We run several frozen-food stores, and our own automation group builds and maintains the handling equipment for them. Drivers can stand only short shifts at −30 °C, so pallet moves between dock and cold aisles stop and start. We need a driverless low-lift pallet truck that works in the cold all day and also crosses a dock at up to +25 °C, through frost and meltwater. It must charge with nobody present. If it dies in an aisle, two people must be able to lower its load and tow it out without power.

It takes our standard plastic pallet, 1,200 mm wide and 1,000 mm deep, from a wide side. The pallet has two lanes, each 85 to 440 mm from its middle and with a roof 120 mm above the floor. Three base boards, 100 mm wide and 22 mm high, cross the lanes at front, middle and back, with 350 mm of open floor between them. At least 300 mm is free behind every pallet.

| Need | Target or limit |
|---|---|
| Load | 1,000 kg |
| Pallet's clearance when carried | at least 60 mm |
| Lift time | 6 s at most |
| Speed, empty / laden | at least 1.0 / 0.7 m/s |
| Stop on frost (grip 0.2), empty / laden | within 2.0 / 1.0 m |
| Person detection (ISO 3691-4) | both directions of travel |
| Floor joints | 5 mm dips without losing drive |
| Length × width × height | 2,450 × 1,000 × 1,200 mm at most |
| Mass, empty | 500 kg at most |
| Running time / recharge | 6 h / 4 h at most |
| Volume | 60 a year |
| Parts and labour | €30,000 each at most |

# The design

**What may carry the load**

The mass limit settles the layout first. If the load overhangs, its centre lies about 540 mm behind the fork heel. A truck with its own centre 450 mm in front of the heel would need 1,000 × 540/450 = 1,200 kg to balance it, against 500 kg allowed. Legs outside a 1,200 mm pallet break the width limit. So rollers in the forks must stand on the floor between the base boards, and lift together with the heel.

In front I use one driven, steered wheel. Two fixed wheels driven at different speeds would have to slide sideways, because the fork rollers hold the turning centre on their own axle line.

With the pallet up, the rollers stand 1,360 mm behind the drive axle and the load's centre 1,177 mm. The rollers take 87 %, or 8.5 kN; with part of the fork frame that is about 4.5 kN each. The drive wheel gets 1.3 kN on top of an estimated 2.4 kN, so 3.7 kN.

**Keeping grip on frost**

Only this wheel drives and brakes, so it is mounted rigidly and the two casters are sprung. A sprung drive wheel would pass part of the payload to the casters. Each caster hangs on a hinged shelf under a 9.7 N/mm spring, which is at most 30 N/mm at the wheel. A 5 mm dip takes 2 × 30 × 5 = 300 N off the tyre and leaves 2.1 kN. As the tyre wears, 2 mm shims come out above the casters.

I ramp down at 0.6 m/s². Laden, 1,400 kg needs 840 N, and rolling drag at 1.5 % gives 206 N of it. The other 634 N on 3.7 kN asks a grip of 0.17. Travelling forks first, about 0.4 kN shifts off the wheel and it becomes 0.19. A harder ramp is out, and as wheel load and drag are estimates, both must be measured before release and the ramp eased if they fall short.

The motor gives 3.2 N m at 3,000 rpm through a 30:1 wheel reducer, about 88 N m after losses. Steady rolling needs 206 N × 0.115 m = 24 N m, and pulling away at 0.6 m/s² on a dry floor needs 120 N m, against 260 N m peak. On a 230 mm tyre, 3,000 rpm is 1.2 m/s.

Turning the standing wheel on dry floor scrubs a 60 mm wide contact: 0.8 × 3,700 N × 60/4 mm = 44 N m, and somewhat more for its length. A 45 N m gearmotor with 5:1 gears gives 225 N m before losses. The leg hangs from a crossed roller ring. A 3 kN side force at the floor, 287 mm below the ring, gives an equivalent static load of about 18 kN against 50.9 kN. The ring's mount plate is steel like the deck, so the two shrink together.

**Lifting both ends inside a 98 mm lane**

The fork tops lie at 85 mm. When a roller climbs a 22 mm board, the tips rise 22 × 1,905/1,434 = 29 mm, to 114 mm under a 120 mm roof. There is no room for a taller fork, and whether 6 mm covers weld distortion and a loaded deck's sag has to be measured. Skids and 40 mm entry rollers climb the boards on the way in, and a ramp under each rocker does so on the way out.

One upright cylinder lifts the fork frame. Bell cranks and upper links with 145 mm arms form a parallelogram that keeps the forks level and lets them drift 13 mm. The cranks pull rods that swing the rollers down. As the load leaves the floor, the roller's lever is 151 mm and the rod's 25 mm, so each rod pulls 4.5 × 151/25 = 27 kN. On a 25 mm pin in a 30 mm wide bush that is 36 MPa. An M20 screw with a different pitch at each end carries it at 27,000/245 = 110 MPa and sets the fork's height by 1 mm of rod per turn.

A screw actuator would also lift, but to lower a dead robot someone would have to release a brake and drive the screw back. A hydraulic pack needs one knob. The cylinder lifts about 11 kN; on a 40 mm bore that is 88 bar, and the relief opens at 130. At 2.3 L/min it rises 30 mm/s. The linkage's pivots run in dry lined bushes, since grease stiffens at −30 °C.

The forks are channels folded from 6 mm S355. Plain bending at the heel is about 0.8 kN m on 11.8 cm³, or 68 MPa. I estimate 135 MPa locally at the root, to be checked with strain gauges. How many lifts its welds and the M20 threads last is yet to be worked out.

**A warm box in a cold body**

Chassis and power parts lie low, with the electronics above them in a foam-lined aluminium box. Its 0.92 m² behind 15 mm of foam (0.04 W/m K) loses 0.92 × 2.67 × 35 K = 86 W at +5 °C inside, which a 100 W heater and the electronics' own heat cover; losses through cable plates and heat exchanger have to be added. A heat exchanger cools the box on the dock.

The heated battery holds 48 V × 60 Ah = 2.9 kWh. Charging stops at 95 % to leave room for braking energy; that allows a mean draw of 456 W over 6 h. Charging is inductive, because bare contacts would ice up.

The steered leads rise through the ring's hollow centre, where they only twist. The fork leads cross to the body in loose loops of 110 mm radius. The cylinder hoses bend at 38 to 42 mm, so I specify thermoplastic hose rated for 35 mm.

**Sixty a year for €30,000**

A €20,000 mould would add €330 to each of a year's robots, so nothing is moulded to order. Frames are laser cut, folded and welded, panels are flat or folded 1.5 mm sheet, and the hood and gear guards are nylon powder prints. Pins, hubs and gears are turned, the gears also hobbed. Drive tyre, caster wheels, load rollers, reducer, motors, bearings, cylinder, power pack, battery, scanners and all controls but an output board are bought. Welding pulls plates, so the frames' pivots are reamed afterwards, and shims under the pin heads take up what remains.

**Building and rescuing it**

The chassis core is welded and reamed before the skirts close it. Then come casters, drive module, power parts, body frame, electronics box and end panels. The linkage goes into the fork frame, which slides on from behind and is pinned. The battery goes in last, before the covers and side panels, and comes out the same way: one side panel, its plugs and two bolts.

For a dead robot there are a hatch with thumb screws over the lowering knob, a hand lever on the brake and a tow eye.

**Check**

- Load 1,000 kg: to be tested, with the fork root and the rods' bends gauged.
- Clearance: met. It is 83 mm at the heel; the rollers end 4 mm short of level, which leaves 80 mm at the pallet's far edge before the forks flex, against 60 mm.
- Lift time: 4 s at the pump's rated flow; to be tested with cold oil.
- Speed: met body first, 1.2 m/s empty and 0.8 m/s laden against 1.0 and 0.7; missed forks first, where it is held to 0.3 m/s.
- Stop: 1.5 m and 0.73 m by calculation with 0.25 s response; to be tested on frost, forks first too.
- Person detection: missed. Body first the scanner fields reach 1.8 m and 1.1 m, but at the fork end there is no safety scanner, and the robot creeps at 0.3 m/s with sounder, camera and tip sensors. Two more safety scanners must look backward from beside the fork heel, under the raised forks, which would also lift the forks-first speed cap. Lowered forks would block their view, so the robot may lower them only right at the pallet and must creep in; whether the scanners see enough under the raised pallet and past the rollers has to be tested. Their mounts and leads have to be worked out too, as the safety controller has one free socket for the two.
- Floor joints: met, with 2.1 kN left on the tyre when empty.
- Size: met as drawn, within 2,450 × 1,000 × 1,200 mm. Length is 2,193 mm at half lift, width 864 mm over charging pad and stop button, height 1,074 mm. Rear scanners 99 mm wide, like the front ones, would make it 990 mm wide if set outside the side plates; to be checked once they are drawn.
- Mass: about 400 kg estimated; to be weighed.
- Frost and meltwater, −30 to +25 °C: missed, since the fuses sit in the unsealed body. Meltwater on live fuses can start a fire, so they need a sealed box; how the twelve leads of their panel get out of it has to be worked out. The charger, on the battery's other side, would take in the same meltwater, so it is a sealed type without a fan, and its one free socket gets a sealing cap. Whether it sheds its heat on a warm dock has to be tested, and so has the whole robot.
- Running time 6 h: to be tested, once the mean draw is summed; the 24 V circuits alone may take 288 of the 456 W. Recharge: 3 h if all 20 A reach the battery. If those circuits draw their full 6 A, it takes 57/14 = 4.1 h, over the limit, so some must switch off meanwhile; to be tested in the cold.
- Charging with nobody present: not shown. The sending pad isn't in the model, and how the robot stops 15 to 40 mm from it has to be worked out.
- Volume: 60 a year needs no dedicated tools, but the hours per robot must be worked out to show it.
- Rescue without power: missed until there is a dolly. The brake lever lies about 230 mm in behind the wheel arch, and the steered wheel keeps the angle at which it died. A low lifting dolly under the front must carry that wheel clear of the floor, so that neither matters; towing on it is to be tested. Where it takes hold has to be worked out, as the nose stands only 25 mm off the floor.
- Cost: not costed, so the €30,000 stays open until parts and labour are added up. Folded and welded frames, printed guards and catalogue drives serve it.

Some weak spots remain. The fork tips stand 228 mm beyond the pallet and use most of the free space behind it. Backing out may drag a light, empty pallet; the push on its boards must be worked out and tried on frost, as the rockers have little room for shallower ramps. The structural steels are ordered in grade J2, whose impact value is proven at −20 °C, so the welded joints need a cold test at −30 °C.

I have yet to add the rear scanners, the fuses' box, the sending pad and the dolly to the model that follows. The first three hold up its release, and no robot enters an aisle before the dolly is at hand.

design.py (build123d, millimetres) builds the pieces and their assembly, and ends with product, the parts list, where each made piece names the folder of its shop programs. Its other words: bodies: what moves as one, the first standing still; joins: how the copies of a body hold; joints: a tree, each at 0 in the pose drawn; after: joints that move first; lifts_off: kept on by its weight, or free to be pulled out; stops: copies that meet at the end of a range; loops: pins that close a linkage; couples: gears, screws, belts and cables; rolls: how it runs on the floor; springs: their two ends; cables: drawn only; order: each copy with the way it comes from, and how far; show: about six seconds of the product at work; along: threaded on before the wire is fixed; carries: the load of its use; yearly: how many are made in a year; spec: the ratings, loads, sizes and flows of such a product; drives: what moves each axis; tools: tool points with their payload; unit: two parts of one bought reducer or screw. Part 1 of 6:

FILE: design.py
"""Freezer-rated low-lift pallet robot.

x runs along the forks from the body's front face, y across from the centre plane, z up from the floor.
The near side is -y. Frame plates are drawn at their stations in x and z, about their own middle plane.
"""

import functools
import math

from build123d import *


SIDES = (-1, 1)
UP, DOWN, FORE, AFT, NEAR, FAR = (0, 0, 1), (0, 0, -1), (-1, 0, 0), (1, 0, 0), (0, -1, 0), (0, 1, 0)
STANDING = (Align.CENTER, Align.CENTER, Align.MIN)
PITCH = {3: 0.5, 4: 0.7, 5: 0.8, 6: 1, 8: 1.25, 10: 1.5, 12: 1.75, 16: 1.5, 18: 1, 20: 2.5, 22: 1.5}
CLEAR = {3: 3.4, 4: 4.5, 5: 5.5, 6: 6.6, 8: 9, 10: 11, 12: 13.5}
COUNTERBORE, M10_DEPTH = {5: (9.5, 6), 6: (11, 6.5), 8: (14, 8.5)}, 22  # for ISO 4762 heads: diameter, depth; of blind M10 threads
RUNNING, PILOT, SLIP = 0.05, 0.03, 0.02  # taken off a running or plated pin, a pilot, a keyed shaft
DOWEL_GRIP, DOWEL_PLAY, LEAD_IN = 0.03, 0.03, 0.5  # a dowel's tight and free holes; the chamfer at a bush's seat

# White body
BODY_L, BODY_W, LID_Z, SEAM_Z, PANEL_Z = 656, 780, 880, 520, 297
SKIN, SEAM_GAP, PANEL_FLANGE, LID_FLANGE = 1.5, 1, 16, 28
INNER_Y = BODY_W / 2 - SKIN
TOP_ROW, UPPER_ROW, LOWER_ROW = 864, 529, 500  # heights of the panel screws
TOP_SCREWS_X = (31, 164, 297, 339, 472, 605)
UPPER_SCREWS_X = (31, 222, 414, 605)
LOWER_SCREWS_X = (31, 605)
LID_SCREWS_X = TOP_SCREWS_X[1:-1]
END_SCREWS_Y = (-340, -120, 120, 340)
CLINCH_HOLE, GROMMET_HOLE = 5.4, 14
LIGHT_BAR, LIGHT_BAR_X, LIGHT_BAR_HOLE_Z = (26, 254, 3), 643, 700
PORT, PORT_D, UNIT_SCREW_R = (558, 401), 36, 33
CABLE_NOTCH = (545, 572, 324)
SOUNDER, SOUNDER_D = (45, 680), 54
SPOT_Z, SPOT_D = 400, 54
STOP_Y, STOP_Z, SIDE_STOP_X, BUTTON_HOLE = 260, 780, 520, 22.3
KEY_SWITCH = (130, 460)
HATCH, HATCH_AT, HATCH_LAP = (170, 150), (-250, 398), (18, 12)  # in the front, before the power pack's lowering knob, relief valve and filler
START_X, START_D, START_SCREW, HOOD_X, BEACON_X = 115, 30, 36, 272, 550
HOOD_BASE, HOOD_W, HOOD_WALL, HOOD_BLEND = (200, 130, 5), 76, 4, 6
HOOD_FOOT, HOOD_PEAK, HOOD_CROWN, HOOD_TAIL = -74, (-8, 74), (48, 52), 82
HOOD_SCREWS = [(x, s * 43) for x in (-34, 4) for s in SIDES]
HOOD_SLOPE = math.degrees(math.atan2(HOOD_PEAK[1] - HOOD_BASE[2], HOOD_PEAK[0] - HOOD_FOOT))
HOOD_WINDOW = ((HOOD_FOOT + HOOD_PEAK[0]) / 2, 0, (HOOD_BASE[2] + HOOD_PEAK[1]) / 2)
HOOD_VIEW = (-math.sin(math.radians(HOOD_SLOPE)), 0, math.cos(math.radians(HOOD_SLOPE)))
NAV_SCREWS, NAV_CABLE_X = [(-14, s * 16) for s in SIDES], 40
ANTENNA, ANTENNA_HOLE = (24, 22), 10.5  # under the hood
BEACON_SCREWS = [(a * 36, b * 36) for a in SIDES for b in SIDES]
BEACON_FOOT, BEACON_BASE, BEACON_LENS, BEACON_CAP = 24, 62, 114, 15
STRIP, STRIP_X, STRIP_SLOT, STRIP_SCREWS, CAMERA_SCREW = (220, 22, 3), 320, 78, (-88, 62, 88), 30
CAMERA, CAMERA_CABLE = (100, 36, 34), (243, 476)
PAD, PAD_AT, PAD_PLATE, PAD_EAR, PAD_FACE = (236, 136, 31), (330, 287), 6, 10, 7
PAD_SCREWS = [(a * 109, b * 59) for b in SIDES for a in SIDES]
PAD_GLANDS = {16: (PAD[0] / 2, -8, PAD[2] / 2), 12: (PAD[0] / 2, 16, PAD[2] / 2)}  # for its power lead and its signal lead

# Body frame
POST, POST_WALL, POST_X, POST_Y = 30, 3, (45, 611), 372
FOOT, FOOT_T, FOOT_SCREW = 54, 5, 19
RIB, RIB_L, RIB_Y = 20, 560, 80
LID_RAIL = (12, 8)
LID_RAIL_Y = POST_Y + LID_RAIL[0] / 2
SHELF_Z, SHELF_T, SHELF_FLANGE, SHELF_OPENING = 545, 4, 58, (45, 628, 195)

# Chassis
PLATE, DECK_Z, SKIRT_T, SKIRT_Z, SKIRT_Y, CHASSIS_X = 8, 295, 10, 25, 391, (146, 644)
UNDER_DECK, DECK_Y = DECK_Z - PLATE, SKIRT_Y - SKIRT_T
ARCH_X, ARCH_Z, ARCH_R, ACCESS_HOLE, ACCESS_D = (205, 453), 185, 72, (553, 202), 24
NOSE_X, NOSE_Y, NOSE_T = 12, 250, 6
TOW_EYE_Z = 265  # its nut lies above the sweep of the steered leads
TOWER_Y, TOWER_T, TOWER_Z = 201, 12, 225  # inner face, thickness, lower edge
TOWER_OUT = TOWER_Y + TOWER_T
REAR_HORN = (528, 464)  # an upstand through the deck
DECK_OPENING, DECK_CABLE_HOLE, DECK_GROMMET = (96, 334, 140), (100, 312), 30
BEAM, BEAM_CORNER, BEAM_X = (100, 80, 6), 9, 590
BEAM_Z = UNDER_DECK - BEAM[1]
LUG_T, CRANK_LUG_R = 12, 28
SCANNER_AT, SCANNER_SHELF_Z, SCANNER_FOOT, SCANNER_SCREW, JUNCTION_AT = (-8, 342), 44, 8, 26, (88, 350)
PLUG_X, PLUG_H = 14, 26
GUARD, GUARD_AT, GUARD_SCREW, GUARD_TAB = (24, 122, 6), (178, 102), 46, (10, 30)
LAMP_X, LAMP_Y, LAMP_L, LAMP_H, LAMP_SCREW = 72, 353, 134, 56, 50
SIDE_PLATE_T, SIDE_PLATE_X, SIDE_PLATE_Z, SIDE_PLATE_FLANGE = 5, (574, 828), (134, 474), 20
SIDE_PLATE_KNEE, SIDE_PLATE_TOP_X, SIDE_PLATE_NOTCH = 298, 752, (696, 756, 184)
SIDE_PLATE_BOLTS = [(626, 163), (626, 211), (626, 259), (591, 187)]
SIDE_PLATE_HOLES = [(601, 214), (601, 248), (590, 262), (593, 165)]

# Casters
CASTER_X, CASTER_Y, TRAIL, CASTER_D, CASTER_TOP, CASTER_BOLT = 392, 266, 45, 150, 190, 40
CASTER_HUB, CASTER_LEG, DISC_D, DISC_T, DISC_SCREW, DISC_STRAP = 22, (24, 29), 130, 3, 36, (20, 88, 6)
CASTER_SHELF_W, CASTER_SHELF_T, HINGE_X, HINGE_BAR, HINGE_L = 100, 12, 185, 30, 104  # each caster hangs on a sprung, hinged shelf
CASTER_SHIM, CASTER_SHIM_T, CASTER_SHIMS = 110, 2, 3  # one comes out on each side for every 2 mm worn off the drive tyre
SHELF_UNDER = CASTER_TOP + CASTER_SHIMS * CASTER_SHIM_T
HINGE_AT, SHELF_TOP = (HINGE_X, SHELF_UNDER + CASTER_SHELF_T / 2), SHELF_UNDER + CASTER_SHELF_T
HINGE_LUG_X, HINGE_LUG_Z, HINGE_LUG_Y = 210, 180, CASTER_Y + HINGE_L / 2 + 1
SPRING_X, SPRING_D, SPRING_WIRE, SPRING_COILS, SPRING_FREE = 472, 46, 4.5, 6, 100  # 9.7 N/mm: a caster bears 0.36 kN at most as drawn, and 0.75 kN at its bump stop
SPRING_L, BUMP_D, BUMP_L, NECK_D, STOP_WASHER_T = UNDER_DECK - SHELF_TOP, 32, 55, 16, 5
CASTER_SWING = math.degrees(math.atan((SPRING_L - BUMP_L) / (SPRING_X + BUMP_D / 2 - HINGE_X)))

# Fork frame
FORK_Y, FORK_W, FORK_TOP, FORK_BOTTOM, FORK_T, FORK_BEND = 190, 170, 85, 24, 6, 8
FORK_X, TIP_X, TIP_W, TIP_R, BAND_T, BAND_H = (745, 1930), 2120, 128, 36, 4, 46
HEEL_X, HEEL_T, ROD_SLOT = 850, 6, 31
HEEL_FACE = HEEL_X - HEEL_T
CHEEK_Y, INNER_LUG_Y, TOP_BEAM_Z, TOP_BEAM_T, TOP_BEAM_X = 230, 142, 615, 15, 690
ROOT_PLATE_W, HEEL_RIB = 48, 50
ROCKER_LUG_L, LUG_TAB, LUG_TAB_H, LUG_SLOT = 92, (14, 36), 3, (34, LUG_T + 0.5)  # a rocker lug's two tabs, from its middle, and their slots
ROCKER_LUG_R, ROCKER_LUG_FLANK = 18, 40  # round about its pin, so that the eye pin's head and circlip swing past
SILL_Y, SILL_Z, BLOCK_X, BLOCK_T, BLOCK_H, BLOCK_BEVEL, BLOCK_SCREW_X = 366, (22, 85), (656, 755), 12, 64, 4, 738
SILL_GUARD_X, SILL_GUARD_T, SILL_STUDS_X = (757, 862), 3, (780, 822)
COVER_X, COVER_STEP_X, COVER_Z, COVER_TOP_Y = 671, 750, (87, 660), 318
COVER_Y, SHOULDER_Z, COVER_REAR_Y = SILL_Y + SKIN, 502, 345
COVER_SLOT, COVER_SCREW, COVER_SMALL_HOLE, COVER_HOLE_D = (717, 136), (718, 118), (743, 104), 44
COVER_SCREWS_Y, COVER_SCREW_Z = (-260, -90, 90, 260), 644
PALLET_SWITCH_Z = 55  # it faces the pallet's middle block, on the floor and on the forks
CONDUIT, CONDUIT_X = (8, 1), (770, 1900)
PALLET_EYE_Z, PALLET_EYE_D = 210, 54
COVER_RIM, SAFETY_EDGE_H, SAFETY_LEAD_Z = 14, 12, 270  # the cover's front is folded in, and bears a safety edge in its own grey that faces the body
ENTRY_AT, ENTRY_D, ENTRY_W, ENTRY_PLAY, SKID_L, SKID_ANGLE = (1713, 26), 40, 30, 0.15, 78, 14

# Lift linkage
LIFT, ARM, CRANK_T, LINK_T = 120, 145, 20, 15
CRANK_R, CRANK_HUB, THROW_R = 24, 30, 23  # hub and throw are wider than the arm: their bushes bear 36 MPa as the rated load leaves the floor
ARM_ANGLE = math.degrees(math.asin(LIFT / 2 / ARM))
CRANK_PIVOT, LINK_PIVOT, ROCKER_PIVOT = (674, 52), (694, 340), (1490, 60)
CRANK_THROW, CRANK_THROW_ANGLE, CROSS_TUBE, CROSS_TUBE_VENT = 40.5, 20, (40, 5), 20
ROCKER_L, ROCKER_THROW, ROCKER_THROW_ANGLE, ROCKER_T = 160, 32, -42, 15
ROLLER_D, ROLLER_W, RING_T = 80, 70, 2
ROCKER_IN, ROCKER_END_R = ROLLER_W / 2 + RING_T + 0.5, 33
RAMP_ANGLE, RAMP_HEEL_Z, RAMP_R = 7.5, 2, 6  # the rocker's underside, with the forks down
ROCKER_OUT = ROCKER_IN + ROCKER_T
ROCKER_LUG_Y = ROCKER_OUT + 1.5 + LUG_T / 2
ROD_T, ROD_GAP, ROD_EYE, ROD_DEPTH, ROD_KNEE_X = 12, CRANK_HUB + 2, 28, 35, 860  # each rod pulls 27 kN as the rated load leaves the floor
ROD_BLOCK_L, ROD_END_H, ROD_SEAT = 40, 40, 26  # the seat of the pin's set screw lies this far from the pin
ADJUSTER_AT, ADJUSTER_GAP, ADJUSTER_L, ADJUSTER_HEX = 515, 56, 116, (22, 16)  # from the rod pin; between the blocks; overall; across flats, length
ADJUSTER_D, ADJUSTER_FINE, ADJUSTER_RUN_OUT, LOCK_NUT = 20, 1.5, 5, (30, 10)  # M20 in front and M20 x 1.5 behind: a turn changes the rod by 1 mm, two turns either way
CYLINDER_X, CYLINDER_Z, CYLINDER_CLOSED, CYLINDER_BORE, CYLINDER_PORTS = 738, 235, 335, (42, 230), (46, 224)
HEAD_Z = CYLINDER_Z + CYLINDER_CLOSED
CLEVIS_GAP, HEAD_PLATE = 27, 15
HEAD_BOLTS = [(a * 33, b * 34) for a in SIDES for b in SIDES]
LINK_R, LIFT_SWITCH_R, LIFT_SWITCH_LAP = 18, 76, 2  # the link's edge laps each switch's centre at its end of the stroke
LINK_GAP, EAR_H, EAR_REACH = CHEEK_Y - TOWER_OUT, 50, 22
CIRCLIPS = {12: (1, 11.5, 1.1), 16: (1, 15.2, 1.1), 20: (1.2, 19, 1.3), 25: (1.2, 23.9, 1.3)}  # DIN 471: thickness, groove, slot
SHIM_T, SHIM_OD = 2, {12: 18, 16: 22, 20: 28, 25: 35}  # DIN 988 shims under each pin's head, 0.5 to 3 in all, chosen to suit the plates, weld pull and paint
BUSH_OD = {16: 18, 20: 23, 25: 28}  # ISO 3547

# Drive module
DRIVE_X, WHEEL_D, WHEEL_W, RIM_D, HUB_WEB, HUB_PCD, HUB_PILOT = 215, 230, 75, 170, 12, 70, 40
TYRE_W, TYRE_EDGE, TYRE_GRIP, RIM_SHOULDER = 70, 5, 0.1, 3  # the rim is larger than the band's bore by the grip, H7/s6
REDUCER_RATIO, REDUCER_PCD, LEG_Y, LEG_T, LEG_BORE, LEG_R = 30, 112, 40, 15, 70, 84
MOTOR_Y, LEG_FOOT_Y, LEG_FOOT_Z = LEG_Y + LEG_T, (-50, 63), 238
MOTOR_D, MOTOR_L, MOTOR_FLANGE, MOTOR_PCD, SHIELD_T, SHIELD_PCD = 134, 66, 8, 148, 10, 125
STATOR_D, STATOR_Z, STACK, ROTOR_BORE = 115, 15, 25, 72
GLAND_Z, GLAND_SEAT_D, GLAND_SEAT_R = 53, 23, 65.5
MOTOR_BEARINGS, BRAKE_L, BRAKE_PCD, KEYS_Z = (-3, MOTOR_L - 4), 43, 90, (-22, MOTOR_L + 22)
MOTOR_SHAFT, KEY, KEYWAY_FLOOR = (14 - SLIP, 17.01, 22 - PILOT), (16, 5), 4  # keyed ends, bearing seats, bonded rotor seat; DIN 6885
BRAKE_Z = MOTOR_L + SHIELD_T
CARRIER_Z, CARRIER_R, LEAD_GROOVE, LEAD_STRAP, LEAD_STRAP_Y = 252, 90, (32, 13), (60, 14, 3), 76
LEG_SCREWS, LEG_DOWELS = [(s * 62, y) for s in SIDES for y in (-38, 4)], [(s * 62, -17) for s in SIDES]
LEAD_STRAP_SCREWS = [(s * 23, 0) for s in SIDES]
RING, RING_PCD = (80, 165, 22), (97, 148)
MOUNT_T, MOUNT_SEAT, MOUNT_OPENING, MOUNT_PLAY = 20, 3, 134, 0.15
MOUNT_X, MOUNT_Y, SEAT_Y, SEAT_T = 69, 180, 156, 12
MOUNT_SCREWS, MOUNT_DOWELS = [(x, s * MOUNT_Y) for s in SIDES for x in (-50, 0, 50)], [(s * 25, s * MOUNT_Y) for s in SIDES]
DOWEL_SLOT, DOWEL_SLOT_DEPTH = (14, 10 + DOWEL_PLAY), 14  # takes the near dowel, and points at the far one
DOWEL_SLOT_ANGLE = math.degrees(math.atan2(MOUNT_DOWELS[1][1], MOUNT_DOWELS[1][0]))
RING_Z = DECK_Z + MOUNT_SEAT - RING[2]
CARRIER_T = RING_Z - 1 - CARRIER_Z
MOUNT_TOP = DECK_Z + MOUNT_T
MODULE, GEAR_TEETH, IDLER_TEETH, PINION_TEETH, GEAR_W, BACKLASH = 2, 100, 30, 20, 16, 0.15
GEAR_Z, PINION_W, PINION_KEYWAY, PINION_HUB = MOUNT_TOP + 2, GEAR_W + 3, 10.3, (28, 10)
IDLER_AT = (-MODULE * (GEAR_TEETH + IDLER_TEETH) / 2, 0)
PINION_AT = (IDLER_AT[0], -MODULE * (IDLER_TEETH + PINION_TEETH) / 2)
BRIDGE_GAP, BRIDGE_T, BRIDGE_POSTS = 32, 8, [(-155, -102), (-100, -102), (-155, 50), (-100, 62)]
BRIDGE_Z, BRIDGE_DOWELS = MOUNT_TOP + BRIDGE_GAP, [(-128, -102), (-128, 56)]
GEAR_GUARD_R, GEAR_GUARD_WALL, GEAR_GUARD_BAY, GEAR_GUARD_LUG = 107.5, 2.5, (-168, -50, -81, 38), 4
GEARMOTOR_PILOT, GEARMOTOR_SCREW, GEARMOTOR_L = 50, 22, 190
PEG_R, PEG_ANGLE, DOWEL_HOLE, LIMIT_ANGLE = 80, 110, 10 - DOWEL_GRIP, 14  # a peg trips its switch at 92 degrees and meets the stop pin at 103
ANGLE_RING, READER, READER_GAP, READER_SCREW, READER_SLOT = (40, 81, 10), (16, 38, 12), 0.2, 13, (6, CLEAR[3])  # the head is set in its slots against a shim
READER_X, ANGLE_RING_Z = -ANGLE_RING[1] / 2 - READER_GAP - READER[0] / 2, BRIDGE_Z - (READER[2] + ANGLE_RING[2]) / 2
READER_SCREWS = [(READER_X, s * READER_SCREW) for s in SIDES]

# Supply and electronics
BATTERY, BATTERY_AT, BATTERY_FOOT, BATTERY_LIP, RAIL = (180, 570, 185), (432, 70), 8, 26, (5, 20)
BATTERY_BOLTS = [(s * 70, BATTERY[1] / 2 + BATTERY_LIP / 2) for s in SIDES]
BATTERY_NEAR = BATTERY_AT[1] - BATTERY[1] / 2
CLAMP_Y, CLAMP_L, CLAMP_T, CLAMP_SCREW, CLAMP_PAD, PAD_SQUEEZE = BATTERY_NEAR - 50, 80, 4, 12, 4, 0.7
PACK_AT, PACK_SCREWS = (310, -305), [(a * 20, b * 66) for a in SIDES for b in SIDES]
UNITS = {"Charger": ((100, 150, 90), 3), "Fuse block": ((68, 76, 34), 4), "Contactor": ((44, 60, 62), 1), "Negative bar": ((90, 40, 24), 3), "Scanner coupler": ((56, 26, 52), 0),
         "Computer": ((190, 130, 60), 6), "Safety controller": ((168, 110, 75), 15), "Servo drive": ((90, 130, 50), 5), "Converter": ((100, 120, 42), 3),
         "Network switch": ((70, 90, 35), 4), "Fan heater": ((70, 70, 85), 0), "Branch fuses": ((84, 60, 28), 5), "Motion monitor": ((70, 56, 28), 3),
         "Precharge relay": ((56, 40, 28), 2), "Charge relay": ((40, 50, 45), 1)}  # size, sockets in each row
CHARGER, CHARGER_AT, JUNCTION, SOCKET_H = UNITS["Charger"][0], (586, 0), UNITS["Scanner coupler"][0], 8
CHARGE_RELAY, CHARGE_RELAY_AT = UNITS["Charge relay"][0], (565, 145)
FUSE_PANEL, FUSE_PANEL_AT = (204, 170, 12), (232, 293)
FUSE_PANEL_SCREWS = [(a * 92, b * 72) for a in SIDES for b in SIDES]
ON_FUSE_PANEL = {"Fuse block": [(50, 26)], "Contactor": [(-12, 34), (-62, 34)], "Negative bar": [(-30, -48)]}
BOX, BOX_X, BOX_T, FOAM, LID_FOAM, MOUNT_H, STANDOFF = (440, 600, 188), 330, 2, 15, 20, 20, 30
LID_SQUEEZE, BOX_LID_DEPTH = 6, 35  # the box's rim sinks into the lid's foam
BOX_Z = SHELF_Z + MOUNT_H
BOX_MOUNTS = [(a * 180, b * 260) for a in SIDES for b in SIDES]
BOX_LID_SCREWS_X, BOX_LID_SCREW_DROP = (-150, 150), 10
BOX_LID_TOP = BOX[2] - LID_SQUEEZE + LID_FOAM + BOX_T
EXCHANGER, EXCHANGER_Y, DUCT_D = (260, 150, 80), 190, 70
DUCTS, EXCHANGER_SCREWS = [(s * 75, 0) for s in SIDES], [(a * 138, b * 60) for a in SIDES for b in SIDES]
TRAY_T = 6
TRAY_Z = BOX_Z + BOX_T + STANDOFF
ENTRY_PLATE, ENTRY_WINDOW, ENTRY_X, ENTRY_Z = (84, 184, 6), (64, 164), -70, 125
ENTRY_SCREWS = [(a * 37, b * 87) for a in SIDES for b in SIDES]
ENTRY_HOLES = [((i - 1) * 20, (k - 3.5) * 20) for i in range(3) for k in range(8)]
ON_TRAY = {"Computer": [(75, -190)], "Safety controller": [(-108, -190)], "Servo drive": [(15, 190), (118, 190)], "Converter": [(-100, 190)],
           "Network switch": [(140, -55)], "Fan heater": [(140, 58)], "Branch fuses": [(-152, 80)], "Motion monitor": [(-152, -88)], "Precharge relay": [(-152, -5)]}
BOARD, BOARD_AT, BOARD_POST = (90, 120, 1.6), (40, 0), 10
BOARD_HOLES = [(a * 40, y) for a in SIDES for y in (-55, 0, 55)]
BOARD_PLUGS = {"supply": (-36, 38), "valve": (-36, 18), "beacon": (-36, -18), "spot": (-36, -38), "heater": (36, 38), "far lamp": (36, 18), "near lamp": (36, -18),
               "near bar": (36, -38), "far bar": (0, 51), "control": (0, -52)}

# Load
PALLET, PALLET_X, CARTON, CARTON_X = (1000, 1200, 150), 1392, (472, 236, 178), 1358
BASE_BOARD, LANE_Y, LANE_TOP = (100, 22), (85, 440), 120
PICK_UP = LANE_TOP - FORK_TOP  # the lift at which the forks meet the pallet's deck


def polar(centre, radius, degrees):
    return centre[0] + radius * math.cos(math.radians(degrees)), centre[1] + radius * math.sin(math.radians(degrees))


def circle_of(pcd, count, start=0):
    return [polar((0, 0), pcd / 2, start + 360 * k / count) for k in range(count)]


def shifted(points, by):
    return [(x + by[0], y + by[1]) for x, y in points]


def ears(size):
    """The two fixing holes of a flanged unit."""
    return [(0, s * (size[1] / 2 + 8)) for s in SIDES]


CRANK_ARM = polar((0, 0), ARM, 180 - ARM_ANGLE)
CRANK_EYE = polar((0, 0), CRANK_THROW, CRANK_THROW_ANGLE)
ROCKER_EYE = polar((0, 0), ROCKER_THROW, ROCKER_THROW_ANGLE)
ROCKER_AXLE = polar((0, 0), ROCKER_L, -math.degrees(math.asin((ROCKER_PIVOT[1] - ROLLER_D / 2) / ROCKER_L)))
CRANK_ANCHOR, ROD_PIN = shifted([CRANK_ARM, CRANK_EYE], CRANK_PIVOT)
EYE_PIN, ROLLER_AT = shifted([ROCKER_EYE, ROCKER_AXLE], ROCKER_PIVOT)
ROD_ANGLE = math.degrees(math.atan2(EYE_PIN[1] - ROD_PIN[1], EYE_PIN[0] - ROD_PIN[0]))
LINK_ANCHOR = polar(LINK_PIVOT, ARM, 180 - ARM_ANGLE)
CROSS_TUBE_AT = (CRANK_ARM[0] / 2, CRANK_ARM[1] / 2)
LIFT_SWITCHES = [polar(LINK_ANCHOR, LIFT_SWITCH_R, s * (ARM_ANGLE + math.degrees(math.asin((LINK_R - LIFT_SWITCH_LAP) / LIFT_SWITCH_R)))) for s in SIDES]
FORK_LANE = polar((FORK_Y - FORK_W / 2 + FORK_T + FORK_BEND, FORK_TOP - FORK_T - FORK_BEND), FORK_BEND - CONDUIT[0] / 2, 115)
NOTCH_Z = COVER_Z[1] - (COVER_REAR_Y - COVER_TOP_Y) * (COVER_Z[1] - SHOULDER_Z) / (COVER_Y - COVER_TOP_Y)
COVER_FRONT = [(COVER_Y, COVER_Z[0]), (COVER_Y, SHOULDER_Z), (COVER_TOP_Y, COVER_Z[1])]
HATCH_SCREWS = [(s * (HATCH[0] + HATCH_LAP[0]) / 2, 0) for s in SIDES]
LUG_SLOTS = [(ROCKER_PIVOT[0] + a * sum(LUG_TAB) / 2, s * ROCKER_LUG_Y) for a in SIDES for s in SIDES]
UNIT_SCREWS = circle_of(2 * UNIT_SCREW_R, 3, 30)
SCANNER_SCREWS = circle_of(2 * SCANNER_SCREW, 4)
FEET = [(x + way * FOOT_SCREW, s * (POST_Y - FOOT_SCREW)) for x, way in zip(POST_X, (1, -1)) for s in SIDES]
CASTER_BOLTS = [(a * CASTER_BOLT, b * CASTER_BOLT) for a in SIDES for b in SIDES]
DISC_SCREWS = [(0, s * DISC_SCREW) for s in SIDES]
CLAMP_SCREWS = [(BATTERY_AT[0] + s * CLAMP_SCREW, CLAMP_Y) for s in SIDES]
INNER_RING_SCREWS = circle_of(RING_PCD[0], 10, 18)
GEARMOTOR_SCREWS = shifted([(a * GEARMOTOR_SCREW, b * GEARMOTOR_SCREW) for a in SIDES for b in SIDES], PINION_AT)
BRIDGE_OUTLINE = [(-168, -114, 10), (-88, -114, 10), (READER_X + 8, -28, 8), (READER_X + 8, 28, 8), (-92, 78, 10), (-168, 62, 10)]
GEAR_GUARD_SCREWS = [polar((0, 0), GEAR_GUARD_R + 6, s * angle) for angle in (62, 118) for s in SIDES]
PEGS = [polar((0, 0), PEG_R, 180 + s * PEG_ANGLE) for s in SIDES]
LIMITS = [polar((0, 0), PEG_R, 180 - s * LIMIT_ANGLE) for s in SIDES]
FUSE_UNIT_SCREWS, TRAY_UNIT_SCREWS = ([hole for name, spots in layout.items() for spot in spots for hole in shifted(ears(UNITS[name][0]), spot)]
                                      for layout in (ON_FUSE_PANEL, ON_TRAY))


# ---------------------------------------------------------------- Features


def facing(point, way, x_dir=None):
    """A place whose z points that way."""
    return Location(Plane(origin=point, z_dir=way, x_dir=x_dir or ((0, way[0], 0) if abs(way[0]) == 1 else AFT if not way[0] else FAR)))


def outline(*corners, mode=Mode.ADD):
    """Sketches a polygon; a third number rounds that corner."""
    with BuildSketch() as shape:
        Polygon(*[corner[:2] for corner in corners], align=None)
        for corner in corners:
            if len(corner) > 2:
                fillet(shape.vertices().sort_by_distance((*corner[:2], 0))[0], corner[2])
    add(shape.sketch, mode=mode)


def both_sides(*corners):
    """The corners, then their mirror images across u = 0."""
    return [*corners, *[(-corner[0], *corner[1:]) for corner in reversed(corners)]]


def area(u0, u1, v0, v1, radius=0, mode=Mode.ADD):
    with Locations(((u0 + u1) / 2, (v0 + v1) / 2)):
        if radius:
            RectangleRounded(abs(u1 - u0), abs(v1 - v0), radius, mode=mode)
        else:
            Rectangle(abs(u1 - u0), abs(v1 - v0), mode=mode)


def window(u0, u1, v0, v1, radius=0):
    area(u0, u1, v0, v1, radius, Mode.SUBTRACT)


def holes(d, points):
    with Locations(*points):
        Circle(d / 2, mode=Mode.SUBTRACT)


def lever(*eyes):
    """Sketches the outline that wraps the eyes (u, v, radius), given anticlockwise."""
    flanks = []
    for a, b in zip(eyes, eyes[1:] + eyes[:1]):
        normal = math.degrees(math.atan2(b[1] - a[1], b[0] - a[0]) - math.acos((a[2] - b[2]) / math.dist(a[:2], b[:2])))
        flanks.append((polar(a, a[2], normal), polar(b, b[2], normal)))
    with BuildSketch() as shape:
        with BuildLine():
            for flank, following in zip(flanks, flanks[1:] + flanks[:1]):
                TangentArc(flank[1], following[0], tangent=Line(*flank) % 1)
        make_face()
    add(shape.sketch)


def bent(t, r, *points):
    """Sketches the section of a bent sheet that lies to the left of the points; r is the inside radius."""
    ways = [(Vector(b) - Vector(a)).normalized() for a, b in zip(points, points[1:])]
    right, left = [], []
    for point, before, after in zip(points, ways[:1] + ways, ways + ways[-1:]):
        across = Vector(point) + Vector(-before.Y - after.Y, before.X + after.X) * (t / (1 + before.dot(after)))
        turn = before.cross(after).Z
        radii = ((), ()) if abs(turn) < 1e-6 else ((r + t,), (r,)) if turn > 0 else ((r,), (r + t,))
        right.append((*point, *radii[0]))
        left.append((across.X, across.Y, *radii[1]))
    outline(*right, *reversed(left))


def turned(*profile, mode=Mode.ADD):
    """Revolves the profile (radius, z) about z."""
    with BuildSketch(Plane.XZ) as section:
        outline(*profile)
    revolve(section.sketch, Axis.Z, mode=mode)


def round_bar(d, z0, z1, mode=Mode.ADD):
    with Locations((0, 0, z0)):
        Cylinder(d / 2, z1 - z0, align=STANDING, mode=mode)


def block(x0, x1, y0, y1, z0, z1, radius=0, mode=Mode.ADD):
    with BuildSketch(Plane.XY.offset(z0)) as plan:
        area(x0, x1, y0, y1, radius)
    extrude(plan.sketch, z1 - z0, mode=mode)


def bosses(d, points, way, length, mode=Mode.ADD):
    with Locations(*[facing(point, way) for point in points]):
        Cylinder(d / 2, length, align=STANDING, mode=mode)


def bores(d, points, way, depth):
    bosses(d, points, way, depth, Mode.SUBTRACT)


def blind_threads(d, points, way, depth):
    """Tapped holes, drilled three pitches deeper than their threads."""
    bores(d, points, way, depth)
    bores(round(d - PITCH[d] + 0.01, 1), points, way, depth + 3 * PITCH[d])


def countersinks(d, points, way, depth):
    """For ISO 10642 heads."""
    bores(CLEAR[d], points, way, depth)
    with Locations(*[facing(point, way) for point in points]):
        Cone(1.12 * d + 0.05, CLEAR[d] / 2, 1.12 * d + 0.05 - CLEAR[d] / 2, align=STANDING, mode=Mode.SUBTRACT)


def counterbores(d, points):
    with Locations(*points):
        CounterBoreHole(CLEAR[d] / 2, COUNTERBORE[d][0] / 2, COUNTERBORE[d][1])


def bush_seats(d, points, half):
    """Bores along y through a piece that is centred on y = 0, chamfered at both mouths."""
    bores(d, at_y(points, -half), FAR, 2 * half)
    with Locations(*[facing(point, (0, -s, 0)) for s in SIDES for point in at_y(points, s * half)]):
        Cone(d / 2 + LEAD_IN, d / 2, LEAD_IN, align=STANDING, mode=Mode.SUBTRACT)


def at_z(points, z):
    return [(x, y, z) for x, y in points]


def at_y(points, y):
    return [(x, y, z) for x, z in points]


def at_x(points, x):
    return [(x, y, z) for y, z in points]


def tray(length, width, depth, t, r, side_gap, end_gap):
    """A pan with its floor on z = 0 and four flanges up; the gaps keep the flanges from the corners."""
    with BuildSketch(Plane.YZ) as across:
        bent(t, r, (-width / 2, depth), (-width / 2, 0), (width / 2, 0), (width / 2, depth))
    extrude(across.sketch, length / 2 - side_gap, both=True)
    with BuildSketch(Plane.XZ) as along:
        bent(t, r, (-length / 2, depth), (-length / 2, 0), (length / 2, 0), (length / 2, depth))
    extrude(along.sketch, width / 2 - end_gap, both=True)


def spur_teeth(count):
    """Sketches an involute spur gear, 20 degrees, with a tooth on +u."""
    pitch_r, pressure = MODULE * count / 2, math.radians(20)
    base, root, tip = pitch_r * math.cos(pressure), pitch_r - 1.25 * MODULE, pitch_r + MODULE

    def half_angle(radius):
        roll = math.acos(min(base / radius, 1))
        return math.degrees((math.pi * MODULE / 2 - BACKLASH) / (2 * pitch_r) + math.tan(pressure) - pressure - math.tan(roll) + roll)

    start = max(base, root + 0.38 * MODULE)
    radii = [start + (tip - start) * k / 4 for k in range(5)]
    foot = half_angle(start) + math.degrees(0.2 * MODULE / root)
    flanks = [[polar((0, 0), radius, s * half_angle(radius)) for radius in radii] for s in SIDES]
    feet = [polar((0, 0), root, turn) for turn in (-foot, foot, 360 / count - foot)]
    with BuildLine(mode=Mode.PRIVATE) as tooth:
        Line(feet[0], flanks[0][0])
        Spline(*flanks[0])
        RadiusArc(flanks[0][-1], flanks[1][-1], -tip)
        Spline(*flanks[1])
        Line(flanks[1][0], feet[1])
        RadiusArc(feet[1], feet[2], -root)
    add(Face(Wire([edge.rotate(Axis.Z, 360 * k / count) for k in range(count) for edge in tooth.edges()])))

# ---------------------------------------------------------------- Chassis


def make_deck():
    with BuildPart() as deck:
        with BuildSketch():
            area(4, CHASSIS_X[1], -DECK_Y, DECK_Y)
            window(*DECK_OPENING[:2], -DECK_OPENING[2], DECK_OPENING[2], 12)
            for s in SIDES:
                window(REAR_HORN[0] - 0.2, CHASSIS_X[1], s * (TOWER_Y - 0.2), s * (TOWER_OUT + 0.2))
                holes(DECK_GROMMET, [(DECK_CABLE_HOLE[0], s * DECK_CABLE_HOLE[1])])
                holes(CLEAR[5], [(LAMP_X + a * LAMP_SCREW, s * LAMP_Y) for a in SIDES])
            holes(CLEAR[10], shifted(MOUNT_SCREWS, (DRIVE_X, 0)))
            holes(DOWEL_HOLE, shifted(MOUNT_DOWELS, (DRIVE_X, 0)))
            holes(8, CLAMP_SCREWS + shifted(BATTERY_BOLTS, BATTERY_AT) + shifted(PACK_SCREWS, PACK_AT))
            holes(6, FEET + shifted(FUSE_PANEL_SCREWS, FUSE_PANEL_AT) + shifted(ears(CHARGER), CHARGER_AT))
            holes(4, shifted(ears(CHARGE_RELAY), CHARGE_RELAY_AT))
        extrude(amount=PLATE)
        countersinks(8, [(SPRING_X, s * CASTER_Y, PLATE) for s in SIDES], DOWN, PLATE)
    return deck.part


def make_drive_seat():
    """Lies in the corner between deck and tower, and takes the drive module's screws and a dowel."""
    with BuildPart() as seat:
        with BuildSketch():
            area(-MOUNT_X, MOUNT_X, SEAT_Y, TOWER_Y)
            holes(10, [(x, y) for x, y in MOUNT_SCREWS if y > 0])
            holes(DOWEL_HOLE, MOUNT_DOWELS[1:])
        extrude(amount=SEAT_T)
    return seat.part


def make_skirt(side):
    (front, rear), arch = CHASSIS_X, ARCH_X
    with BuildPart() as skirt:
        with BuildSketch(Plane.XZ):
            outline((front, SKIRT_Z, 8), (arch[0], SKIRT_Z, 12), (arch[0], ARCH_Z, ARCH_R), (arch[1], ARCH_Z, ARCH_R), (arch[1], SKIRT_Z, 3),
                    (rear, SKIRT_Z, 3), (rear, DECK_Z), (front, DECK_Z))
            holes(ACCESS_D, [ACCESS_HOLE])
            holes(10, SIDE_PLATE_BOLTS)
            holes(5, [(GUARD_AT[0], GUARD_AT[1] + s * GUARD_SCREW) for s in SIDES])
            if side < 0:
                holes(5, shifted(PAD_SCREWS[:2], PAD_AT))
        extrude(amount=SKIRT_T / 2, both=True)
    return skirt.part


def make_near_skirt():
    return make_skirt(-1)


def make_far_skirt():
    return make_skirt(1)


def make_tower():
    """Runs under the deck and carries a caster's hinge, a crank and an upper link."""
    front, rear = CHASSIS_X
    with BuildPart() as tower:
        with BuildSketch(Plane.XZ):
            outline((front, HINGE_LUG_Z), (HINGE_LUG_X, HINGE_LUG_Z, 15), (HINGE_LUG_X, TOWER_Z, 10), (490, TOWER_Z, 30), (516, 130, 30), (516, 78, 20), (rear, 78),
                    (rear, REAR_HORN[1], 10), (*REAR_HORN, 30), (REAR_HORN[0], UNDER_DECK), (front, UNDER_DECK))
            holes(25, [CRANK_ANCHOR])
            holes(16, [LINK_ANCHOR, HINGE_AT])
            holes(12, LIFT_SWITCHES)
        extrude(amount=TOWER_T / 2, both=True)
    return tower.part


def make_link_ear():
    """Stands on a tie, and makes a fork of the tower or the cheek."""
    with BuildPart() as ear:
        with BuildSketch(Plane.XZ):
            outline((-EAR_REACH - LUG_T, -EAR_H / 2), (EAR_REACH, -EAR_H / 2, 20), (EAR_REACH, EAR_H / 2, 20), (-EAR_REACH - LUG_T, EAR_H / 2))
            holes(16, [(0, 0)])
        extrude(amount=LUG_T / 2, both=True)
    return ear.part


def make_link_tie():
    with BuildPart() as tie:
        with BuildSketch(Plane.YZ):
            Rectangle(LINK_GAP, EAR_H)
        extrude(amount=LUG_T / 2, both=True)
    return tie.part


def make_bulkhead():
    with BuildPart() as bulkhead:
        with BuildSketch(Plane.YZ):
            Rectangle(DECK_Y - TOWER_OUT, UNDER_DECK - SKIRT_Z, align=(Align.CENTER, Align.MIN))
        extrude(amount=PLATE / 2, both=True)
    return bulkhead.part


def make_nose():
    with BuildPart() as nose:
        with BuildSketch():
            bent(NOSE_T, 10, (CHASSIS_X[0], NOSE_Y), (NOSE_X, NOSE_Y), (NOSE_X, -NOSE_Y), (CHASSIS_X[0], -NOSE_Y))
        extrude(amount=UNDER_DECK - SKIRT_Z)
        bores(CLEAR[12], [(NOSE_X, 0, TOW_EYE_Z - SKIRT_Z)], AFT, NOSE_T)
    return nose.part


def make_cross_beam():
    with BuildPart() as beam:
        with BuildSketch(Plane.XZ):
            RectangleRounded(BEAM[0], BEAM[1], BEAM_CORNER)
            RectangleRounded(BEAM[0] - 2 * BEAM[2], BEAM[1] - 2 * BEAM[2], BEAM_CORNER - BEAM[2], mode=Mode.SUBTRACT)
        extrude(amount=TOWER_Y, both=True)
        bores(6, [(0, 0, 0)], DOWN, BEAM[1])  # vent
    return beam.part


def make_crank_lug():
    (x, z), r = CRANK_ANCHOR, CRANK_LUG_R
    with BuildPart() as lug:
        with BuildSketch(Plane.XZ):
            outline((x - r, z - r, 20), (x + r, z - r, 20), (x + r, z + 20), (BEAM_X + 20, BEAM_Z), (BEAM_X - 40, BEAM_Z), (x - r, z + 20))
            holes(25, [CRANK_ANCHOR])
        extrude(amount=LUG_T / 2, both=True)
        bores(6, [(x, 0, z - r)], UP, r)  # for the pin's set screw
    return lug.part


def make_cylinder_lug():
    root = BEAM_X + BEAM[0] / 2
    with BuildPart() as lug:
        with BuildSketch(Plane.XZ):
            outline((root, BEAM_Z + 4), (CYLINDER_X + 24, BEAM_Z + 4, 22), (CYLINDER_X + 24, CYLINDER_Z + 22, 22), (CYLINDER_X - 36, CYLINDER_Z + 22, 30),
                    (root + 15, UNDER_DECK - 4), (root, UNDER_DECK - 4))
            holes(20, [(CYLINDER_X, CYLINDER_Z)])
        extrude(amount=LUG_T / 2, both=True)
    return lug.part


def make_caster_lug():
    front = CHASSIS_X[0] + PLATE
    with BuildPart() as lug:
        with BuildSketch(Plane.XZ):
            outline((front, HINGE_LUG_Z), (HINGE_LUG_X, HINGE_LUG_Z, 15), (HINGE_LUG_X, UNDER_DECK), (front, UNDER_DECK))
            holes(16, [HINGE_AT])
        extrude(amount=LUG_T / 2, both=True)
    return lug.part


def make_caster_shelf():
    """Drawn about the caster's swivel. It gives way on its spring, so that the load stays on the drive wheel."""
    root, post, half = HINGE_X + HINGE_BAR / 2 - CASTER_X, SPRING_X - CASTER_X, CASTER_SHELF_W / 2
    with BuildPart() as shelf:
        with BuildSketch():
            outline((root, -half), (post - 25, -half, 10), (post + 25, -22, 10), (post + 25, 22, 10), (post - 25, half, 10), (root, half))
            holes(10, CASTER_BOLTS)
            holes(NECK_D + 5, [(post, 0)])
        extrude(amount=CASTER_SHELF_T)
    return shelf.part


def make_caster_shim():
    with BuildPart() as shim:
        with BuildSketch():
            RectangleRounded(CASTER_SHIM, CASTER_SHIM, 10)
            holes(CLEAR[10], CASTER_BOLTS)
        extrude(amount=CASTER_SHIM_T)
    return shim.part


def bushed_bar(side, length):
    with BuildPart() as bar:
        with BuildSketch(Plane.XZ):
            RectangleRounded(side, side, 2)
        extrude(amount=length / 2, both=True)
        bush_seats(BUSH_OD[16], [(0, 0)], length / 2)
    return bar.part


def make_caster_hinge():
    return bushed_bar(HINGE_BAR, HINGE_L)


def make_caster_post():
    """Hangs from the deck inside the spring; its shoulder is the bump stop, and a washer under its neck the droop stop."""
    r, neck, end = BUMP_D / 2, NECK_D / 2, -SPRING_L - CASTER_SHELF_T
    with BuildPart() as post:
        turned((0, end), (neck - 0.8, end), (neck, end + 0.8), (neck, -BUMP_L), (r, -BUMP_L), (r, -0.8), (r - 0.8, 0), (0, 0))
        blind_threads(8, [(0, 0, 0)], DOWN, 20)
        blind_threads(8, [(0, 0, end)], UP, 20)
    return post.part


def make_stop_washer():
    with BuildPart() as washer:
        with BuildSketch():
            Circle(BUMP_D / 2)
            holes(CLEAR[8], [(0, 0)])
        extrude(amount=STOP_WASHER_T)
    return washer.part


def make_caster_spring():
    with BuildPart() as spring:
        round_bar(SPRING_D, 0, SPRING_L)
        round_bar(SPRING_D - 2 * SPRING_WIRE, 0, SPRING_L, Mode.SUBTRACT)
    return spring.part


def make_scanner_shelf():
    x, y = SCANNER_AT
    with BuildPart() as shelf:
        with BuildSketch():
            outline((CHASSIS_X[0], NOSE_Y), (CHASSIS_X[0], y + 4), (96, y + 52, 6), (x, y + 52, 6), (x - 50, y, 6), (x, NOSE_Y, 6))
            holes(CLEAR[5], shifted(SCANNER_SCREWS, SCANNER_AT))
            holes(4, shifted(ears(JUNCTION), JUNCTION_AT))
        extrude(amount=NOSE_T / 2, both=True)
    return shelf.part


def make_near_side_plate():
    """Guards the moving fork frame; its top and rear edges are folded inward."""
    (front, rear), (bottom, top), t = SIDE_PLATE_X, SIDE_PLATE_Z, SIDE_PLATE_T
    with BuildPart() as plate:
        with BuildSketch(Plane.XZ):
            outline((front, bottom, 6), (rear - 2 * t, bottom), (rear - 2 * t, top - 2 * t), (SIDE_PLATE_TOP_X, top - 2 * t), (front, SIDE_PLATE_KNEE, 6))
            window(*SIDE_PLATE_NOTCH[:2], bottom - 10, SIDE_PLATE_NOTCH[2], 4)
            holes(CLEAR[10], SIDE_PLATE_BOLTS)
            holes(5, SIDE_PLATE_HOLES)
        extrude(amount=-t)
        with BuildSketch(Plane.YZ.offset(SIDE_PLATE_TOP_X + 2)):
            bent(t, t, (SIDE_PLATE_FLANGE, top), (0, top), (0, top - 3 * t))
        extrude(amount=rear - 2 * t - SIDE_PLATE_TOP_X - 4)
        with BuildSketch(Plane.XY.offset(bottom)):
            bent(t, t, (rear - 3 * t, 0), (rear, 0), (rear, SIDE_PLATE_FLANGE))
        extrude(amount=top - bottom - 2 * t - 2)
    return plate.part


def make_far_side_plate():
    with BuildPart() as plate:
        add(make_near_side_plate())
        mirror(about=Plane.XZ, mode=Mode.REPLACE)
    return plate.part


def make_scanner_foot():
    with BuildPart() as foot:
        with BuildSketch():
            RectangleRounded(76, 76, 5, rotation=45)
            holes(CLEAR[5], SCANNER_SCREWS)
        extrude(amount=SCANNER_FOOT)
    return foot.part


def make_leg_guard():
    """Its tab reaches the skirt's front edge."""
    with BuildPart() as guard:
        with BuildSketch():
            RectangleRounded(*GUARD[:2], 3)
            area(CHASSIS_X[0] - GUARD_AT[0], 0, *GUARD_TAB, 3)
            holes(CLEAR[5], [(0, s * GUARD_SCREW) for s in SIDES])
        extrude(amount=GUARD[2])
    return guard.part


def make_caster_axle():
    r, half = (20 - RUNNING) / 2, CASTER_LEG[1]
    with BuildPart() as axle:
        turned((0, -half), (r - 0.8, -half), (r, 0.8 - half), (r, half - 0.8), (r - 0.8, half), (0, half))
        for s in SIDES:
            blind_threads(6, [(0, 0, s * half)], (0, 0, -s), 14)
    return axle.part


def make_disc_strap():
    with BuildPart() as strap:
        with BuildSketch():
            RectangleRounded(*DISC_STRAP[:2], 6)
            holes(5, DISC_SCREWS)
        extrude(amount=DISC_STRAP[2])
        countersinks(6, [(0, 0, DISC_STRAP[2])], DOWN, DISC_STRAP[2])
    return strap.part


def make_side_disc():
    """Keeps stretch film and straps out of the caster."""
    with BuildPart() as disc:
        with BuildSketch():
            Circle(DISC_D / 2)
            holes(CLEAR[5], DISC_SCREWS)
        extrude(amount=DISC_T)
    return disc.part


# ---------------------------------------------------------------- Fork frame


def fork_blank():
    half = FORK_W / 2
    with BuildPart() as fork:
        with BuildSketch(Plane.YZ.offset(FORK_X[0])):
            bent(FORK_T, FORK_BEND, (half, FORK_BOTTOM), (half, FORK_TOP), (-half, FORK_TOP), (-half, FORK_BOTTOM))
        extrude(amount=FORK_X[1] - FORK_X[0])
        with BuildSketch(Plane.XY.offset(FORK_TOP)):
            area(FORK_X[0] - 10, HEEL_FACE - 6, -ROD_SLOT, ROD_SLOT, 8)
            area(ROLLER_AT[0] - 45, ROLLER_AT[0] + 35, -ROCKER_IN - 2, ROCKER_IN + 2, 8)
        extrude(amount=-FORK_T, mode=Mode.SUBTRACT)
        bores(20, at_y([ROCKER_PIVOT], -half), FAR, FORK_W)
        bores(6, [(ROCKER_PIVOT[0], s * ROCKER_LUG_Y, FORK_TOP) for s in SIDES], DOWN, FORK_T)  # the roll pin is punched out through these
    return fork.part

def make_fork():
    """The slots for the rocker lugs' tabs lie near the bends, and are milled after folding."""
    with BuildPart() as fork:
        add(fork_blank())
        with BuildSketch(Plane.XY.offset(FORK_TOP)):
            with Locations(*LUG_SLOTS):
                SlotOverall(*LUG_SLOT)
        extrude(amount=-FORK_T, mode=Mode.SUBTRACT)
    return fork.part


def make_root_plate():
    """Closes a corner of the fork's root, and leads the flange's load into the cheek or the inner lug. The tip sensor's lead passes its cut corner."""
    flange, top, corner = FORK_W / 2 - FORK_T, FORK_TOP - FORK_T, 2 * FORK_BEND
    with BuildPart() as plate:
        with BuildSketch(Plane.YZ):
            outline((flange - ROOT_PLATE_W, FORK_BOTTOM, 6), (flange, FORK_BOTTOM), (flange, top - corner), (flange - corner, top), (flange - ROOT_PLATE_W, top))
        extrude(amount=LUG_T / 2, both=True)
    return plate.part


def tube(d, wall, length):
    with BuildPart() as piece:
        with BuildSketch():
            Circle(d / 2)
            Circle(d / 2 - wall, mode=Mode.SUBTRACT)
        extrude(amount=length / 2, both=True)
    return piece.part


def make_fork_conduit():
    """Lies in the fork's inner corner and keeps the tip sensor's lead off the floor and the linkage."""
    return tube(*CONDUIT, CONDUIT_X[1] - CONDUIT_X[0])


def tip_corners():
    return (0, -FORK_W / 2), (TIP_X - FORK_X[1], -TIP_W / 2), (TIP_X - FORK_X[1], TIP_W / 2), (0, FORK_W / 2)


def make_tip_plate():
    a, b, c, d = tip_corners()
    with BuildPart() as tip:
        with BuildSketch():
            outline(a, (*b, TIP_R), (*c, TIP_R), d)
        extrude(amount=FORK_T)
    return tip.part


def make_tip_band():
    a, b, c, d = tip_corners()
    setback = BAND_T * (FORK_W - TIP_W) / 2 / b[0]  # the square ends lean with the taper
    with BuildPart() as band:
        with BuildSketch():
            bent(BAND_T, TIP_R - BAND_T, (setback, a[1]), b, c, (setback, d[1]))
        extrude(amount=BAND_H)
        bores(18, [(b[0], 0, BAND_H / 2)], FORE, BAND_T)  # M18 x 1 for the tip sensor
    return band.part


def make_heel_plate():
    inside = COVER_REAR_Y - SKIN - 0.5
    with BuildPart() as heel:
        with BuildSketch(Plane.YZ):
            outline(*both_sides((SILL_Y - PLATE, SILL_Z[0]), (SILL_Y - PLATE, SILL_Z[1]), (inside, SILL_Z[1]), (inside, NOTCH_Z), (COVER_TOP_Y - 1, COVER_Z[1] - 4)))
            for s in SIDES:
                window(s * FORK_Y - FORK_W / 2, s * FORK_Y + FORK_W / 2, 0, FORK_TOP, FORK_T + FORK_BEND)
            holes(5, [(y, COVER_SCREW_Z) for y in COVER_SCREWS_Y])
            holes(18, [(0, PALLET_SWITCH_Z)])  # M18 x 1
            holes(PALLET_EYE_D, [(0, PALLET_EYE_Z)])
        extrude(amount=HEEL_T)
        countersinks(3, at_x(shifted(UNIT_SCREWS, (0, PALLET_EYE_Z)), HEEL_T), FORE, HEEL_T)
    return heel.part


def crank_foot():
    """The corners that a cheek and an inner lug share: round the crank shaft and over the fork's root."""
    x, z = CRANK_PIVOT
    return (x - 23, z + 40), (x - 23, z - 24, 20), (FORK_X[0], z - 24), (FORK_X[0], FORK_TOP), (HEEL_FACE, FORK_TOP)


def make_cheek():
    edge = LINK_PIVOT[0] - 26
    with BuildPart() as cheek:
        with BuildSketch(Plane.XZ):
            outline(*crank_foot(), (HEEL_FACE, TOP_BEAM_Z), (TOP_BEAM_X, TOP_BEAM_Z), (edge, LINK_PIVOT[1] + 40), (edge, 150))
            window(735, 812, 190, 560, 30)
            holes(25, [CRANK_PIVOT])
            holes(16, [LINK_PIVOT])
        extrude(amount=LUG_T / 2, both=True)
    return cheek.part


def make_inner_lug():
    """Runs up the heel plate as a rib, and takes its share of the fork's moment to the top beam."""
    with BuildPart() as lug:
        with BuildSketch(Plane.XZ):
            outline(*crank_foot(), (HEEL_FACE, TOP_BEAM_Z), (HEEL_FACE - HEEL_RIB / 2, TOP_BEAM_Z), (HEEL_FACE - HEEL_RIB, 170, 60))
            holes(25, [CRANK_PIVOT])
        extrude(amount=LUG_T / 2, both=True)
    return lug.part


def make_top_beam():
    with BuildPart() as beam:
        with BuildSketch():
            area(TOP_BEAM_X, HEEL_FACE, -CHEEK_Y - LUG_T, CHEEK_Y + LUG_T)
            holes(CLEAR[10], shifted(HEAD_BOLTS, (CYLINDER_X, 0)))
        extrude(amount=TOP_BEAM_T)
    return beam.part


def make_sill():
    x, z = COVER_SCREW
    with BuildPart() as sill:
        with BuildSketch(Plane.XZ):
            outline((BLOCK_X[0], SILL_Z[0], 3), (HEEL_X, SILL_Z[0]), (HEEL_X, SILL_Z[1]), (x + 28, SILL_Z[1]), (x + 28, z + 9, 5), (x - 28, z + 9, 5),
                    (x - 28, SILL_Z[1]), (BLOCK_X[0], SILL_Z[1], 3))
            holes(25, [CRANK_PIVOT])
            holes(6, [(BLOCK_SCREW_X, CRANK_PIVOT[1])])
            holes(5, [COVER_SCREW])
            holes(CLEAR[6], [(stud, sum(SILL_Z) / 2) for stud in SILL_STUDS_X])
        extrude(amount=PLATE / 2, both=True)
    return sill.part


def make_rocker_lug():
    """Its tabs reach halfway through the fork's web. Their slots are welded full from above and ground flush; its sides have no fillet."""
    (inner, outer), end, height = LUG_TAB, ROCKER_LUG_L / 2, FORK_TOP - FORK_T - ROCKER_PIVOT[1]
    flank = math.radians(ROCKER_LUG_FLANK)
    apex = -ROCKER_LUG_R / math.cos(flank)
    with BuildPart() as lug:
        with BuildSketch(Plane.XZ):
            outline((0, apex, ROCKER_LUG_R),
                    *both_sides((end, apex + end * math.tan(flank)), (end, height),
                                (outer, height), (outer, height + LUG_TAB_H), (inner, height + LUG_TAB_H), (inner, height)))
            holes(20, [(0, 0)])
        extrude(amount=LUG_T / 2, both=True)
        bores(5, [(0, 0, -ROCKER_LUG_R)], UP, ROCKER_LUG_R + height)  # for the roll pin
    return lug.part


def make_entry_lug():
    """Its underside is a skid that climbs a pallet's base board ahead of the entry roller."""
    top, drop = FORK_TOP - FORK_T - ENTRY_AT[1], ENTRY_D / 2 - 3
    toe = SKID_L - drop / math.tan(math.radians(SKID_ANGLE))
    with BuildPart() as lug:
        with BuildSketch(Plane.XZ):
            outline((-14, top), (-14, -drop, 12), (toe, -drop, 20), (SKID_L, 0, 3), (SKID_L, top))
            holes(12, [(0, 0)])
        extrude(amount=FORK_T / 2, both=True)
    return lug.part


def make_pivot_block():
    """Holds a crank shaft by its end."""
    front, rear, screw = (x - CRANK_PIVOT[0] for x in (*BLOCK_X, BLOCK_SCREW_X))
    with BuildPart() as keeper:
        block(front, rear, -BLOCK_H / 2, BLOCK_H / 2, 0, BLOCK_T)
        chamfer(keeper.edges().filter_by(Axis.X).group_by(Axis.Z)[-1], BLOCK_BEVEL)
        bores(CLEAR[10], [(0, 0, 0)], UP, BLOCK_T)
        counterbores(6, [(screw, 0, BLOCK_T)])
    return keeper.part
